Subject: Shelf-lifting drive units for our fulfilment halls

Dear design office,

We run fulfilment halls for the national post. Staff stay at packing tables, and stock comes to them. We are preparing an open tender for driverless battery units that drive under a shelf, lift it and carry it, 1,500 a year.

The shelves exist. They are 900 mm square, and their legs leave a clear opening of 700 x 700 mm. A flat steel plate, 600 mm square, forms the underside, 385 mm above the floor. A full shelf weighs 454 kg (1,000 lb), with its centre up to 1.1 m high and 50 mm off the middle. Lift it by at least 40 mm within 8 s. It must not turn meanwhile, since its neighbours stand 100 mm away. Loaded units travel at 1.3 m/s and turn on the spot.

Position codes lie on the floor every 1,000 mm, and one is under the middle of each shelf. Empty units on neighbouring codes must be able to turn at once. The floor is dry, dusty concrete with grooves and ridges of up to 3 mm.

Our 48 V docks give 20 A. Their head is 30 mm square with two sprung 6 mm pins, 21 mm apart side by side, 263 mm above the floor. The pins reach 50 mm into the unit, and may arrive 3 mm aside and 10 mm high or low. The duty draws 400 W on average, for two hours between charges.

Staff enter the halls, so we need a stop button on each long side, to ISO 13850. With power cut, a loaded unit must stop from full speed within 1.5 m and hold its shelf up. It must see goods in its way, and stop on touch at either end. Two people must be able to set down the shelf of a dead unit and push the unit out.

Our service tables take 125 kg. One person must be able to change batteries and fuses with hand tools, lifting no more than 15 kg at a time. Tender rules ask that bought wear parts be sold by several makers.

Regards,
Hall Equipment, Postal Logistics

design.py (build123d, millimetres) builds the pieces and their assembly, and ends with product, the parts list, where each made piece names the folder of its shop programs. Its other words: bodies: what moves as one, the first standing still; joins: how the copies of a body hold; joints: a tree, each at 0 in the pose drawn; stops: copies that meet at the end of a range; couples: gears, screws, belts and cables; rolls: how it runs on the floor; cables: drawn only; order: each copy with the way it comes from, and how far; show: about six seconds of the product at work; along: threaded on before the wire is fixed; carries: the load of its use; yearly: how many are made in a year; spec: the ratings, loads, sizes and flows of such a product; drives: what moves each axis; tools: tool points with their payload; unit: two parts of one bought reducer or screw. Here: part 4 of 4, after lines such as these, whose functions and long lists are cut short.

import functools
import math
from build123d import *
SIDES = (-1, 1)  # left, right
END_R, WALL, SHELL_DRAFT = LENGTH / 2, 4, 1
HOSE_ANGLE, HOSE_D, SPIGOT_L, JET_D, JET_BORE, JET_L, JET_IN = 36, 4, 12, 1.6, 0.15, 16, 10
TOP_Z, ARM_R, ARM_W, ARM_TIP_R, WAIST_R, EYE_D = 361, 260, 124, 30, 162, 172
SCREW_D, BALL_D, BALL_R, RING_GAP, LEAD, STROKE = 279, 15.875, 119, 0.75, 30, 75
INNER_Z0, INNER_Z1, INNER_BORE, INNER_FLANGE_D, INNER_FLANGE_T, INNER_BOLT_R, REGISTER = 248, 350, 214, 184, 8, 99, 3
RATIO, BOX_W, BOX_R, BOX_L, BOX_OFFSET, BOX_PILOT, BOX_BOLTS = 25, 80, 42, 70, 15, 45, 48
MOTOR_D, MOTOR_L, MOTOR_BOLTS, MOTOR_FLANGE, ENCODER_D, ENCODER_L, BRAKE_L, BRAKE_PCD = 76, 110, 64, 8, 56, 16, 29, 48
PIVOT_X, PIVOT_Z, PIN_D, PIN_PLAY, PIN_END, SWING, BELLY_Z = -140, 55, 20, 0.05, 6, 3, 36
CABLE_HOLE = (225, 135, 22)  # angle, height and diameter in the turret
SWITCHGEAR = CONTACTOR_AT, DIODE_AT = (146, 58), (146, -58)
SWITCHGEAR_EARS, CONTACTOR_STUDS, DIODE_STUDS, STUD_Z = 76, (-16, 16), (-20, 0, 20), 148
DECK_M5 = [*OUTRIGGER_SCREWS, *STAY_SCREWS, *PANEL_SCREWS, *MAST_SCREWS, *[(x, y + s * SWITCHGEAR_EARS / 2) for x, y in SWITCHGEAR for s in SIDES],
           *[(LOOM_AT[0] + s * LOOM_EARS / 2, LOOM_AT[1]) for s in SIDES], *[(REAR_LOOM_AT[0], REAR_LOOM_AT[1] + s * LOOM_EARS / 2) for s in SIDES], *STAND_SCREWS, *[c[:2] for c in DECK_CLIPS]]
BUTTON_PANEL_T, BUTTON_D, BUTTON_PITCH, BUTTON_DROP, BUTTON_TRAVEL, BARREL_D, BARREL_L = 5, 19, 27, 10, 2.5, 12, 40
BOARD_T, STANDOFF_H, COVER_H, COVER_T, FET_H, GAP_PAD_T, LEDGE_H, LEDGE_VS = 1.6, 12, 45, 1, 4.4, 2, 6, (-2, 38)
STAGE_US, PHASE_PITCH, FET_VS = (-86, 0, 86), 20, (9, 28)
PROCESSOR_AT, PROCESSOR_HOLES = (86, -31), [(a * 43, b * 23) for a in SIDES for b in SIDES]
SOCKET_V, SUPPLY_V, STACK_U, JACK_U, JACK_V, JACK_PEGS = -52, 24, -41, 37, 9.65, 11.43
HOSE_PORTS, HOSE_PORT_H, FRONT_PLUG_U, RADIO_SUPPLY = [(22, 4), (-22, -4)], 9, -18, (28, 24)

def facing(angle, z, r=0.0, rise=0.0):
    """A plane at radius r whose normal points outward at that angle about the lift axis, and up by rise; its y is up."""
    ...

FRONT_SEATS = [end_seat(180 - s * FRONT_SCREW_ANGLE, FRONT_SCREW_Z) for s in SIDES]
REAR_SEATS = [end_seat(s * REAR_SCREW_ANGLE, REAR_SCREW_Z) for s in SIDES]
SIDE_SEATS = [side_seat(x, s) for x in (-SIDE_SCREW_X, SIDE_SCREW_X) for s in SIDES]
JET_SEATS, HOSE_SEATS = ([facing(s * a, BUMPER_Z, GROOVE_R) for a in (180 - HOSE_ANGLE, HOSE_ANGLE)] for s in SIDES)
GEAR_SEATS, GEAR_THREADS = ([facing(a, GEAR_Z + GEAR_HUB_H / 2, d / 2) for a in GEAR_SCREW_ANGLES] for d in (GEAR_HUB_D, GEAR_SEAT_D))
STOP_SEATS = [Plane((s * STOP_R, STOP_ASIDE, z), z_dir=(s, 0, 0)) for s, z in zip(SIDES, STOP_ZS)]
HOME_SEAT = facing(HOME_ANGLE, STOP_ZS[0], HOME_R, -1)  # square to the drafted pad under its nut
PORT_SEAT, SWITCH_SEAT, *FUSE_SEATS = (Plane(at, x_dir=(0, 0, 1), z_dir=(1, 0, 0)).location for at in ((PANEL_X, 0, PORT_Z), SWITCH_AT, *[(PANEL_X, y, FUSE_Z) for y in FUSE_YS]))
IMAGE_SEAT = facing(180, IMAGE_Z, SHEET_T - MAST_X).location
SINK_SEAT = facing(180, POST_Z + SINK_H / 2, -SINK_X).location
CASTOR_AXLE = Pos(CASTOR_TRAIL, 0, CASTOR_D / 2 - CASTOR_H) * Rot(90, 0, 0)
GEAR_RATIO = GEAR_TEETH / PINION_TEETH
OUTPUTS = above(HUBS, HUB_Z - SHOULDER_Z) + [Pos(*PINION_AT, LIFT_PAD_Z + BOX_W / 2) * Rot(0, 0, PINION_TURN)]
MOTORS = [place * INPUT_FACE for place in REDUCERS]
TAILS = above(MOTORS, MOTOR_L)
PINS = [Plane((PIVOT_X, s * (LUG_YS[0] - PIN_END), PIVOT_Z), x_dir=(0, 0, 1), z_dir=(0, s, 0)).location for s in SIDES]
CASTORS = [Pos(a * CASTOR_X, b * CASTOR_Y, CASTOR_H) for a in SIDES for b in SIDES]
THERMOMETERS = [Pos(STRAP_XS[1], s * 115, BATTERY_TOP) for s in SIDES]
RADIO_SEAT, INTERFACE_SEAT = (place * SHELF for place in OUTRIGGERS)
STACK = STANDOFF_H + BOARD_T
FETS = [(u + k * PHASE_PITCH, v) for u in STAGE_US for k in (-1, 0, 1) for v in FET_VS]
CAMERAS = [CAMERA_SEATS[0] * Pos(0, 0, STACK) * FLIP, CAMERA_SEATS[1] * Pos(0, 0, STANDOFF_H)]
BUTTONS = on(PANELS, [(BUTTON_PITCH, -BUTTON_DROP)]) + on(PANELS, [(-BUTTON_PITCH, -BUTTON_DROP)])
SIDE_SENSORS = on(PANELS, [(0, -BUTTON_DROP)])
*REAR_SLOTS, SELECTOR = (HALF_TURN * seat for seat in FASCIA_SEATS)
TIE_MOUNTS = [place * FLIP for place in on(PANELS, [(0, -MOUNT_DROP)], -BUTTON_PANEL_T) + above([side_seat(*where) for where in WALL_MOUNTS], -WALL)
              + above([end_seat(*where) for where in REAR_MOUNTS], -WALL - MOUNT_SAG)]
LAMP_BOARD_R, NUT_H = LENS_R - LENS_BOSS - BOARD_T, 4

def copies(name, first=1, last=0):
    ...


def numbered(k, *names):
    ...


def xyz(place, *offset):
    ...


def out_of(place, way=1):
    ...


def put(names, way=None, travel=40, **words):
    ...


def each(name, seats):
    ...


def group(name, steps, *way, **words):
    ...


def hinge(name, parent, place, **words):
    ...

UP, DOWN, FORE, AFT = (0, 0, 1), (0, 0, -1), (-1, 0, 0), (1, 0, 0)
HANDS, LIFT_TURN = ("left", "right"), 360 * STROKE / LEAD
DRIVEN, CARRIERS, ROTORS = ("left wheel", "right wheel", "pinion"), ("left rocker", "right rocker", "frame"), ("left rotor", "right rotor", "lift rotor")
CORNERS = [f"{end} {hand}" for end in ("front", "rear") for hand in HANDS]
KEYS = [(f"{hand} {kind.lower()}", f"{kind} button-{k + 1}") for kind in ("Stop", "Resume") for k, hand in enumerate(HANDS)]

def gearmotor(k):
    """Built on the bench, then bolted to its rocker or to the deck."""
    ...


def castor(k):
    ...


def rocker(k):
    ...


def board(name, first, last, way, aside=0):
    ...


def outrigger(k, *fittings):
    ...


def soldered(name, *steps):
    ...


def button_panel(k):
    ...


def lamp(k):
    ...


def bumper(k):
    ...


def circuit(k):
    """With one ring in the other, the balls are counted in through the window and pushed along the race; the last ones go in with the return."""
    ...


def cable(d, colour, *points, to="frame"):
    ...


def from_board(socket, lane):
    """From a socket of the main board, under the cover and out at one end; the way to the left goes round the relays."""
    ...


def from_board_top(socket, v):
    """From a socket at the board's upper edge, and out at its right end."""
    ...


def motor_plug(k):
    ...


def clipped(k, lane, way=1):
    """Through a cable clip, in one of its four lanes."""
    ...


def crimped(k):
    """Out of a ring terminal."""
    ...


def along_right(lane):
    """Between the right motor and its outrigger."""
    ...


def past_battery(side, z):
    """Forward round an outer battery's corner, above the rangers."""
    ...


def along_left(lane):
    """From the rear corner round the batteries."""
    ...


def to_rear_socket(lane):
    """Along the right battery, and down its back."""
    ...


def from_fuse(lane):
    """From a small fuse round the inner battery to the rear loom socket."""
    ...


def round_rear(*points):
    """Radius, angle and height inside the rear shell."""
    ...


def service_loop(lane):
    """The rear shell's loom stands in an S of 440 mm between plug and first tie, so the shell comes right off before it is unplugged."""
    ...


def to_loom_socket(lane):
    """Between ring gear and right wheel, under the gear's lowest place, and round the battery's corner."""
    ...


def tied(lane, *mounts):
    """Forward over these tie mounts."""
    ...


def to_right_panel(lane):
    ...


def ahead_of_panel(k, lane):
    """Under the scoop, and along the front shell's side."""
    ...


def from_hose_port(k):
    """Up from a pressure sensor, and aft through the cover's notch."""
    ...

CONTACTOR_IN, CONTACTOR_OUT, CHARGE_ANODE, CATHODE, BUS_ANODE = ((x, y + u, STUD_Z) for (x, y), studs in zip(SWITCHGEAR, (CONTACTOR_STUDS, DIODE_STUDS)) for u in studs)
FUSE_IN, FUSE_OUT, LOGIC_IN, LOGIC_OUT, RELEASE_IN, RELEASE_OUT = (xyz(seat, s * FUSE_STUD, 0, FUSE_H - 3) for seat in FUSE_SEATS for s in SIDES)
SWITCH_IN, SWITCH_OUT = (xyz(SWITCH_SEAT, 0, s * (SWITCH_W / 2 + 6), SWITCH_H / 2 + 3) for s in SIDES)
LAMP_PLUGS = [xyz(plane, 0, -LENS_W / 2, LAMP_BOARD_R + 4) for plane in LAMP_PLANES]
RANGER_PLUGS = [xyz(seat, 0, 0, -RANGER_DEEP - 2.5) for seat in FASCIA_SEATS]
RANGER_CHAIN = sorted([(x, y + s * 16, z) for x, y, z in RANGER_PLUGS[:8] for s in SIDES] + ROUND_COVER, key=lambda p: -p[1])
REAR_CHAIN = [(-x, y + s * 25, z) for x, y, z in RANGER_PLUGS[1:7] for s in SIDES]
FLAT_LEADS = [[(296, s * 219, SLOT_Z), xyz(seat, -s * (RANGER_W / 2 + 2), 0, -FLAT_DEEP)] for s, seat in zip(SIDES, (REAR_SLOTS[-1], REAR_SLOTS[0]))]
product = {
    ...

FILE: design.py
    "joins": [
        *[[f"Pivot bush-{k + 1}", f"{HANDS[k // 2].title()} rocker-1", "press"] for k in range(4)],
        *[[f"Circlip-{k + 1}", f"Pivot pin-{k // 2 + 1}", "snap"] for k in range(4)],
        *[[f"Clinch nut-{k + 1}", name, "press"] for k, name in enumerate(copies("Outrigger", 1, 2) + copies("Stay", 1, 2))],
        *[[name, f"{hand.title()} rocker-1", "press"] for k, hand in enumerate(HANDS) for name in numbered(k + 1, "Nose buffer", "Tail buffer")],
        *[[*numbered(k, "Bleed jet", "Bumper"), "press"] for k in (1, 2)],
        ["Dowel-1", "Chassis-1", "press"], ["Dowel-2", "Outer ring-1", "press"],
        *[[f"Tread-{k}", f"Wheel-{k}", "overmould"] for k in (1, 2)],
        *[[f"Camera-{k}", f"Camera board-{k}", "solder"] for k in (1, 2)],
        *[[*numbered(k, "Contact stud", "Charge contact"), "solder"] for k in (1, 2)],  # brazed with silver, then plated together
        *[[name, "Main board-1", "solder"] for name in ("Board socket-1", *copies("Transistor", 1, len(FETS)))],
        *[[name, "Top casting-1", "glue"] for name in copies("Grip pad", 1, 4)],
        *[[f"Battery pad-{k + 1}", f"Battery strap-{k // 4 + 1}", "glue"] for k in range(8)],
        *[[f"Temperature sensor-{k}", f"Battery-{k + 1}", "glue"] for k in (1, 2)], ["Thermal pad-1", "Heat sink-1", "glue"],
        *[[name, "Front shell-1", "glue"] for name in ("Fascia-1", "Bumper-1", *copies("Lamp lens", 1, 2), *copies("Button panel", 1, 2), *copies("Tie mount", 3, 9))],
        *[[*numbered(k, "Tie mount", "Button panel"), "glue"] for k in (1, 2)],
        *[[name, "Rear shell-1", "glue"] for name in ("Fascia-2", "Port recess-1", "Bumper-2", *copies("Lamp lens", 3, 4), *copies("Seam strip", 1, 2), *copies("Tie mount", 10, 12))],
        *[[name, "Fascia-2", "glue"] for name in ("Selector panel-1", *copies("Flat ranger", 1, 2))],
    ],
    "joints": [
        {**hinge("lift", "frame", Pos(0, 0, INNER_Z0)), "type": "screw", "pitch": LEAD, "range": [0, LIFT_TURN]},
        *[hinge(name, "frame", pin, axis=[0, 1, 0], range=[-SWING, SWING], holds_by="load") for name, pin in zip(CARRIERS, PINS)],  # the floor sets them
        *[hinge(*words) for words in (*zip(DRIVEN, CARRIERS, OUTPUTS), *zip(ROTORS, CARRIERS, MOTORS))],
        *[hinge(f"{corner} swivel", CARRIERS[min(k, 2)], CASTORS[k]) for k, corner in enumerate(CORNERS)],
        *[hinge(f"{corner} castor", f"{corner} swivel", place * CASTOR_AXLE) for corner, place in zip(CORNERS, CASTORS)],
        *[hinge(name, "frame", place, type="slide", range=[-BUTTON_TRAVEL, 0]) for (name, _), place in zip(KEYS, BUTTONS)],  # a stop button latches in until it is turned; the turn isn't drawn
        hinge("main switch", "frame", SWITCH_SEAT, range=[0, 90], holds_by=["Main switch-1", "Switch knob-1"]),
        hinge("selector", "frame", SELECTOR, range=[-45, 90], holds_by=["Selector switch-1", "Selector knob-1"]),  # off, run, push, lower
    ],
    "stops": [
        *[{"joint": "lift", "at": k * LIFT_TURN, "between": ["Stop lug-1", f"Stop screw-{k + 1}"]} for k in range(2)],
        *[{"joint": f"{hand} rocker", "at": s * SWING, "between": [f"{hand.title()} rocker-1", "Chassis-1"]} for hand in HANDS for s in SIDES],
    ],
    "couples": [
        {"follows": "pinion", "drive": "lift", "ratio": -GEAR_RATIO, "between": ["Pinion-1", "Ring gear-1"]},
        *[{"follows": ROTORS[k], "drive": DRIVEN[k], "ratio": RATIO, "between": numbered(k + 1, "Reducer input", "Reducer output"), "unit": True} for k in range(3)],
    ],
    # A comparator on each bridge's shunt cuts the pulse at 18 A for a wheel motor and at 9.1 A for the lift motor, which gives 100 N m at the screw and spares the nylon pinion.
    "drives": [
        *[{"joint": DRIVEN[k], "by": numbered(k + 1, "Motor stator", "Motor rotor"), "rated": 46, "peak": 51, "speed": 745, "brake": True} for k in range(2)],
        {"joint": "lift", "by": numbered(3, "Motor stator", "Motor rotor"), "rated": 100, "peak": 100, "speed": 186, "brake": True},
    ],
    # Loaded, the controller keeps to 0.8 m/s2 (34 N m a wheel); the drive wheels then carry 1700 N at least, and need a friction of 0.4.
    # It turns a shelf at no more than 1 rad/s, and reverses at no more than 1 m/s.
    # The spring brakes give the same 0.8 m/s2, and stop it from 1.3 m/s in 1.2 m.
    # With the load's centre 1.1 m high, the chassis stays level while it lies within 95 mm ahead of the axis in a stop, or 175 mm aside; beyond that the buffers take it.
    "tools": [{"on": "Top casting-1", "at": [0, 0, TOP_Z], "payload_kg": 454}],
    "carries": [{"on": copies("Grip pad", 1, 4), "newtons": 4454}],
    "rolls": {"along": list(FORE), "wheels": [[DRIVEN[k], f"Tread-{k + 1}"] for k in range(2)] + [[f"{corner} castor", f"Castor wheels-{k + 1}"] for k, corner in enumerate(CORNERS)]},
    # Rails: four 12 V 28 Ah batteries in series, behind a 60 A fuse and the main switch; the charger feeds in through a diode, so its contacts are dead.
    #   48 V motor bus, 45 A peak: contactor, main board. A second diode passes braking current back to the batteries when the contactor is open.
    #   48 V logic, 1.4 A: through a 3 A fuse and the selector at run, filtered on the main board, which cuts it off under 40 V.
    #   48 V brake release, 0.6 A: through a 3 A fuse of its own and the selector, with the logic off. At push it frees the wheels, at lower the lift too.
    #     If the batteries are dead, a pack on the charging contacts feeds it.
    #   12 V 2 A and 5 V 1.3 A: converters on the main board. 3.3 V: a regulator on each board.
    # Each motor (18 A peak at a wheel, 9.1 A at the lift): its own six-transistor bridge with a two-way current sensor and limiter, four-core cable. Each encoder: 3.3 V input of the FPGA.
    # The main board also reads the volts of batteries and motor bus.
    # Three brakes (48 V, 0.2 A each) and contactor coil (48 V, 0.1 A): low-side switches, fed through two force-guided relays in series.
    #   Each holds itself through one contact of both stop buttons, one from plus and one from minus; only a resume button pulls them in again, and the FPGA checks that both fell.
    #   Home switch: input of the FPGA. Lamps: 12 V switched on the main board.
    # Rangers and side sensors (one RS-485 chain), temperature sensors and bumper hoses: interface board, RS-485 to the main board.
    # Cameras: image board, serial link to the processor board. Radio: Ethernet and a 12 V lead from the processor board.
    # What the shells carry is tied to their walls, and parts from the chassis at a loom socket for each. Each hose shares its plug with the stop loop or the logic feed, so nothing drives with one off.
    # Not drawn: the plugs, the ties, the nuts on the switchgear's studs, and the boots on studs and battery terminals
    "cables": [
        *[cable(6, "red", *crimped(a), (148, s * 112, crimped(a)[0][2]), *crimped(b)[::-1]) for s, a, b in ((-1, 1, 2), (1, 4, 3))],
        cable(6, "red", *crimped(0), (157, -274, 272), (205, -274, 240), *past_battery(-1, 226)[::-1], (295, -150, 228), (306, -135, 228), (348, -134, 228), (378, -100, 232), FUSE_IN),
        cable(6, "red", FUSE_OUT, (378, -100, 268), (350, -135, 258), SWITCH_IN),
        cable(6, "red", SWITCH_OUT, (324, -206, 225), (332, -190, 215), (348, -140, 215), (374, -100, 215), (376, -55, 215), (376, 25, 215), (383, 42, 224), LOGIC_IN),
        cable(6, "red", LOGIC_IN, RELEASE_IN),
        cable(6, "red", SWITCH_OUT, *along_left(0), (118, -80, 131), (128, -62, 146), CATHODE),
        cable(6, "red", CATHODE, (161, -42, STUD_Z), (162, 10, STUD_Z), CONTACTOR_IN),
        cable(6, "red", BUS_ANODE, (135, 5, STUD_Z), (135, 56, STUD_Z), CONTACTOR_OUT),
        cable(6, "red", xyz(SINK_SEAT, -137, SUPPLY_V - 4, STACK + 5), xyz(SINK_SEAT, -170, SUPPLY_V - 12, 8), *along_right(0), (60, 188, 160), (106, 156, 130), *clipped(1, 0, -1), (117, 88, 126), (121, 79, 141), (133, 75, 149), CONTACTOR_OUT),
        cable(6, "black", xyz(SINK_SEAT, -137, SUPPLY_V + 4, STACK + 5), xyz(SINK_SEAT, -176, SUPPLY_V - 4, 10), *along_right(2), (55, 204, 192), (88, 228, 245), (100, 234, 276), *crimped(5)[::-1]),
        cable(4, "red", *from_board("logic", 0), *along_right(1), (60, 208, 184), (98, 240, 208), *to_rear_socket(0)),
        cable(4, "red", LOGIC_OUT, (384, 70, 257), (383, 90, 256), *from_fuse(0)),
        cable(4, "red", RELEASE_OUT, *from_fuse(1)),
        cable(4, "grey", *from_board_top("rear shell", 41), (-230, 236, 240), (-165, 264, 206), *clipped(4, 2), (-70, 262, 204), (40, 250, 222), *to_rear_socket(3)),
        cable(4, "grey", *from_board("contactor", 1), *along_right(3), (58, 182, 154), (101, 154, 126), *clipped(1, 2, -1), (113, 72, 120), (CONTACTOR_AT[0] - 22, CONTACTOR_AT[1], 122)),
        cable(6, "red", *crimped(8), (350, -60, 274), (351, -122, 272), (340, -135, 272), (306, -135, 270), (295, -150, 264), *along_left(2), (115, -90, 126), (126, -82, 145), CHARGE_ANODE),
        cable(6, "black", *crimped(7), (350, 60, 274), (351, 122, 272), (340, 135, 272), (306, 134, 270), (294, 152, 264), *past_battery(1, 254), (205, 270, 260), (157, 274, 274), *crimped(6)[::-1]),
        *[cable(8, "orange", *motor_plug(1 - s), (-296, s * 106 - PHASE_PITCH / 2, 317), (-262, s * 156, 300), (-200, s * 178, 235), (-163, s * 178, 185), xyz(MOTORS[k], MOTOR_D / 2, 0, 90), to=CARRIERS[k]) for k, s in enumerate(SIDES)],
        cable(8, "orange", *motor_plug(1), (-280, -24, 316), (-245, -42, 290), (-212, -66, 230), xyz(MOTORS[2], 0, -MOTOR_D / 2, 90)),
        *[cable(5, "grey", *from_board(f"{HANDS[k]} encoder", 2), (-252, s * 196, 212), (-224, s * 184, 180), xyz(TAILS[k], ENCODER_D / 2, 0, BRAKE_L + 8), to=CARRIERS[k]) for k, s in enumerate(SIDES)],
        *[cable(4, "grey", *from_board(f"{HANDS[k]} brake", 6), (-240, s * 196, 228), (-204, s * 186, 185), xyz(TAILS[k], ENCODER_D / 2, 0, 16), to=CARRIERS[k]) for k, s in enumerate(SIDES)],
        cable(5, "grey", *from_board("lift encoder", 3), (-245, -180, 235), (-212, -140, 210), xyz(TAILS[2], 0, -ENCODER_D / 2, BRAKE_L + 8)),
        cable(4, "grey", *from_board("lift brake", 4), (-243, -175, 243), (-212, -120, 215), xyz(TAILS[2], 0, -ENCODER_D / 2, 16)),
        cable(4, "grey", *from_board("home", 5), (-240, -165, 235), (-188, -146, 196), (-168, -136, 160), (-172, -122, 128), *clipped(2, 2, -1), (-110, -110, 131), (-88, -93, 135), (-58, -63, 136), (-12, -50, 160), xyz(HOME_SEAT, 0, 0, -BARREL_L)),
        cable(3, "grey", *from_board_top("front lamps", 46), (-230, 244, 240), (-165, 272, 200), *clipped(4, 0), (-76, 262, 198), (-48, 228, 204), *to_loom_socket(3)),
        cable(5, "grey", *from_board("stop", 5), (-230, 240, 228), (-165, 268, 202), *clipped(4, 1), (-80, 254, 202), (-60, 222, 196), *to_loom_socket(0)),
        cable(5, "grey", *to_right_panel(1), *ahead_of_panel(1, 1), (-278, 256, 250), (-310, 212, 276), LAMP_PLUGS[1]),
        cable(5, "grey", LAMP_PLUGS[1], (-350, 135, 280), (-378, 0, 276), (-350, -135, 280), LAMP_PLUGS[0]),
        cable(5, "grey", xyz(BUTTONS[2], 0, 0, -39), (0, -196, 296), xyz(BUTTONS[0], 0, 0, -39), (38, -208, 276), (26, -223, 266), *tied(1, 0), *ahead_of_panel(0, 1), (-278, -256, 250), (-310, -212, 276), LAMP_PLUGS[0]),
        cable(4, "grey", *to_right_panel(2), (-26, 221, 271), (-38, 207, 278), xyz(BUTTONS[1], 0, 0, -39), (0, 196, 296), xyz(BUTTONS[3], 0, 0, -39)),
        cable(5, "grey", *service_loop(0), *round_rear((394, 30.5, 200), (395, 30.5, 96), (395, 29, 76), (395, 26, 70), (395, 20, 70), (395, 15, 70), (393, 9, 68)), (375, 22, 62), (362, 5, 68), xyz(SELECTOR, -7, 0, -35)),
        cable(4, "grey", *service_loop(3)[:-1], (334, 199, 262), (332, 190, 272), LAMP_PLUGS[2]),
        cable(4, "grey", LAMP_PLUGS[2], *round_rear(*[(r, s * a, z) for s in (1, -1) for r, a, z in ((368, 28.5, 282), (358, 27, 284), (355, 24, 300), (360, 19, 314), (366, 6, 318))[::s]]), LAMP_PLUGS[3]),
        cable(4, "blue", *from_board("sensor bus", 3), (-225, 215, 230), (-170, 222, 206), xyz(INTERFACE_SEAT, 17, 20, STACK + 3)),
        cable(4, "blue", xyz(INTERFACE_SEAT, FRONT_PLUG_U, -20, STACK + 3), (-72, 187, 197), (-40, 207, 190), *to_loom_socket(1)),
        cable(4, "blue", *to_right_panel(0), *ahead_of_panel(1, 0), (-262, 268, 215), (-274, 254, 174), *RANGER_CHAIN[1:-1], RANGER_PLUGS[0]),
        cable(4, "blue", *to_right_panel(-2), (-18, 212, 254), (-14, 195, 262), (-4, 192, 278), xyz(SIDE_SENSORS[1], 0, 0, NUT_H + 2 - BARREL_L)),
        cable(4, "blue", RANGER_PLUGS[4], (-366, 12, 146), (-377, 0, 116), RANGER_PLUGS[8]),
        cable(4, "blue", xyz(INTERFACE_SEAT, 22, -20, STACK + 3), (-50, 226, 210), (80, 245, 226), *to_rear_socket(1)),
        cable(4, "blue", *service_loop(1), (330, 207, 190), REAR_CHAIN[-1]),
        cable(4, "blue", *FLAT_LEADS[0][::-1], *REAR_CHAIN, *FLAT_LEADS[1]),
        cable(4, "blue", xyz(SIDE_SENSORS[0], 0, 0, NUT_H + 2 - BARREL_L), (4, -192, 280), (14, -195, 267), (18, -212, 261), *tied(0, 0), *ahead_of_panel(0, 0), (-262, -268, 215), RANGER_PLUGS[0]),
        cable(2.5, "blue", xyz(INTERFACE_SEAT, -8, -20, STACK + 3), (-40, 200, 212), (90, 198, 280), (140, 190, 299), (215, 168, 303), (274, 146, 302), (284, 126, 294), xyz(THERMOMETERS[1], 16, 0, 2), (280, 90, 293), (280, -90, 293), xyz(THERMOMETERS[0], 16, 0, 2)),
        cable(HOSE_D, "black", *from_hose_port(0), (-45, 218, 203), *to_loom_socket(2)),
        cable(HOSE_D, "black", *from_hose_port(1), (-45, 200, 220), (75, 238, 232), *to_rear_socket(2)),
        cable(HOSE_D, "black", *to_right_panel(-1), *ahead_of_panel(1, -1), (-262, 278, 205), (-272, 272, 120), (-290, 240, 75), (-298, 223, 57), xyz(HOSE_SEATS[0], 0, 0, -20), xyz(HOSE_SEATS[0], 0, 0, -WALL)),
        cable(HOSE_D, "black", *service_loop(2), *round_rear((394, 31.7, 200), (395, 31.4, 96), (395, 31, 70), (388, 31, 56), (373, 32, 52), (367, 34, 52), (373, 35.7, 52)),
              xyz(HOSE_SEATS[1], 0, 0, -20), xyz(HOSE_SEATS[1], 0, 0, -WALL)),
        cable(4, "red", xyz(SINK_SEAT * Pos(*PROCESSOR_AT), *RADIO_SUPPLY, 2 * STACK + 6), xyz(SINK_SEAT, 130, -3, 41), xyz(SINK_SEAT, 160, -2, 38), (-290, -205, 220), (-230, -245, 212), (-165, -268, 200),
              *clipped(3, 1, -1), (-84, -266, 197), (-78, -246, 196), xyz(RADIO_SEAT, 30, 21, 13)),
        cable(5, "yellow", xyz(SINK_SEAT, 136, -22, 34), (-312, -160, 212), (-265, -200, 210), (-190, -205, 198), xyz(RADIO_SEAT, 0, -21, 13)),
        cable(5, "yellow", xyz(SINK_SEAT, 100, -7, 33), xyz(SINK_SEAT, 155, 4, 30), (-280, -180, 222), (-232, -160, 212), (-186, -138, 192), (-171, -129, 160), (-174, -116, 127), *clipped(2, 0, -1), (-112, -102, 130), (-93, -88, 135), (-60, -55, 136), (15, -25, 150), xyz(IMAGE_SEAT, 0, -38, STACK + 6)),
        *[cable(3, "white", xyz(place, 26, 0, BOARD_T + 2), (44, 0, z), (52, 22 + 20 * k, z + 20 - 25 * k), (50, 22 + 16 * k, z + 40 - 75 * k), xyz(IMAGE_SEAT, -22, 36 * k - 18, STACK + 5)) for k, (place, z) in enumerate(zip(CAMERAS, (128, 305)))],
    ],
    "order": [
        put(["Chassis-1"]), put(["Dowel-1"], UP), put(["Home switch-1"], out_of(HOME_SEAT), 200), put(["Sensor nut-5"], path=[out_of(HOME_SEAT, -40), [0, 0, 120]]), *each("Stop screw", STOP_SEATS),
        put(["Grommet-1"], out_of(facing(*CABLE_HOLE[:2]))), *outrigger(0, put(["Radio-1"], UP)),
        *outrigger(1, put(["Bracket screw-7"], UP), put(["Cable clip-6"], DOWN), put(["Lock nut-11"], DOWN), *board("Interface board-1", 25, 26, UP), put(["Interface cover-1"], UP)),
        *[step for k in range(2) for step in group(f"stay {k + 1}", [put([f"Stay-{k + 1}"]), put([f"Clinch nut-{k + 3}"], out_of(SIDE_SEATS[k], -1))], UP, 160)],
        put(["Rear panel-1", "Switch stand-1", "Contactor-1", "Charge diode-1", *copies("Loom socket", 1, 2), *copies("Cable clip", 1, 3)], UP, 160),
        put(copies("Deck screw", 1, 10) + copies("Deck screw", 15, len(DECK_M5)), UP, 160),
        soldered("Camera board-1", put(["Camera-1"], DOWN)), soldered("Camera board-2", put(["Camera-2"], UP)),
        soldered("Main board-1", put(copies("Transistor", 1, len(FETS)), AFT), put(["Board socket-1"], FORE)),
        *group("camera module", [put(["Camera mast-1"]), *board("Image board-1", 21, 24, FORE, 90), *board("@Camera board-1", 13, 16, UP, 90), *board("@Camera board-2", 17, 20, UP)], UP, 200),
        put(copies("Deck screw", 11, 14), UP, 240), *gearmotor(2)[:3],
        # The screw is filled and tried on the bench, and goes on as one unit.
        *group("lift screw", [put(["Outer ring-1"]), put(["Dowel-2"], UP), put(["Ring gear-1"], DOWN, 60), *each("Gear screw", GEAR_SEATS), put(["Inner ring-1"], UP, 110),
                              *circuit(0), *circuit(1), put(["Stop lug-1"], DOWN), put(copies("Lug screw", 1, 2), DOWN)], UP, 180),
        put(copies("Ring screw", 1, 8), UP, 120), *gearmotor(2)[3:], *castor(2), *castor(3), *rocker(0), *rocker(1),
        *group("controller", [put(["Heat sink-1"]), put(["Thermal pad-1", *copies("Standoff", 1, 8), *copies("Standoff", 27, 30), *copies("Cover post", 1, 4)], FORE),
                              put(["@Main board-1"], FORE, 60), put(copies("Board screw", 1, 8), FORE),
                              *board("Processor board-1", 9, 12, FORE)], UP, 200),
        put(copies("Sink screw", 1, 2), UP), put(["Board cover-1"], FORE, 60), put(copies("Cover screw", 1, 4), FORE),  # the cover follows the plugs
        *[soldered(f"Charge contact-{k}", put([f"Contact stud-{k}"], FORE)) for k in (1, 2)],
        *group("charging port", [put(["Charge port-1"]), *[put([f"@Charge contact-{k}"], AFT) for k in (1, 2)], put(copies("Contact screw", 1, 4), AFT),
                                 put(copies("Lock nut", 7, 10), FORE)], AFT, 60),
        put(copies("Bracket screw", 5, 6), AFT, 60), put(copies("Lock nut", 5, 6) + copies("Stud spacer", 1, 2), FORE), put(copies("Ring terminal", 8, 9), FORE),
        put(copies("Stud nut", 1, 2), FORE), put(copies("Antenna", 1, 2), UP),
        put(["Main fuse-1", "Logic fuse-1", "Release fuse-1"], AFT), put(["Main switch-1", "Switch knob-1"], AFT), put(copies("Bracket screw", 8, 13), AFT), put(copies("Lock nut", 12, 17), FORE),
        put(copies("Bracket screw", 14, 15), FORE), put(copies("Lock nut", 18, 19), AFT),
        *group("front shell", [put(["Front shell-1"]), put(["Fascia-1"], AFT, 120), put(copies("Ranger", 1, 8) + ["Wide ranger-1"], AFT), put(copies("Tapping screw", 1, 18), AFT),
                               *lamp(0), *lamp(1), *button_panel(0), *button_panel(1), *each("Tie mount", TIE_MOUNTS)[:9], *bumper(0)], UP, 330),
        # The batteries are strapped down before they are wired, with the main switch off.
        put(copies("Battery", 2, 3), UP, 250), put(["Battery-1", "Battery-4"], path=[[0, 0, 20], [6, 0, 0], [0, 0, 230]]), put(copies("Temperature sensor", 1, 2), UP),
        *[step for k in range(2) for step in group(f"strap {k + 1}", [put([f"Battery strap-{k + 1}"]), put(copies("Battery pad", 4 * k + 1, 4 * k + 4), DOWN)], UP, 200)],
        put(copies("Strap screw", 1, 4), UP), put([*copies("Ring terminal", 1, 5), "Battery link-1"], UP), put(["Ring terminal-6"], path=[[0, 0, 15], [25, 0, 0], [0, 0, 40]]),
        put(["Ring terminal-7"], UP), put(copies("Terminal screw", 1, 8), UP),
        put(["Top casting-1"], UP), put(copies("Top screw", 1, 8) + copies("Grip pad", 1, 4), UP),
        # The rear shell is plugged in and slides on last: four screws open the way to main switch, fuses and batteries. The outer ones lift out; the inner ones first slide sideways from under the arm.
        *group("rear shell", [put(["Rear shell-1"]), put(["Fascia-2", "Port recess-1"], FORE, 120), put(copies("Ranger", 9, 14) + copies("Flat ranger", 1, 2), FORE), put(copies("Tapping screw", 19, 30), FORE),
                              *group("selector panel", [put(["Selector panel-1"]), put(["Selector switch-1", "Selector knob-1"], AFT), put(["Button nut-5"], FORE)], FORE, 120),
                              *lamp(2), *lamp(3), put(copies("Seam strip", 1, 2), FORE), *each("Tie mount", TIE_MOUNTS)[9:], *bumper(1)], AFT, 320),
        *each("Shell sleeve", FRONT_SEATS + SIDE_SEATS[:2]), *each("Seam sleeve", SIDE_SEATS[2:] + REAR_SEATS), *each("Shell screw", FRONT_SEATS + REAR_SEATS + SIDE_SEATS),
    ],
    # In use the wheels spin the chassis against the screw, so that the plate rises without turning
    "show": [{"light": True, "seconds": 0.3}, {"move": {"roll": 400}, "seconds": 1.1}, {"move": {"lift": 720}, "seconds": 3.9, "steady": True}, {"move": {"roll": 800}, "seconds": 1.1}],
    "spec": {"size": [824, 599, TOP_Z], "grams": 110000, "volts": 48, "watts": 1000},
}
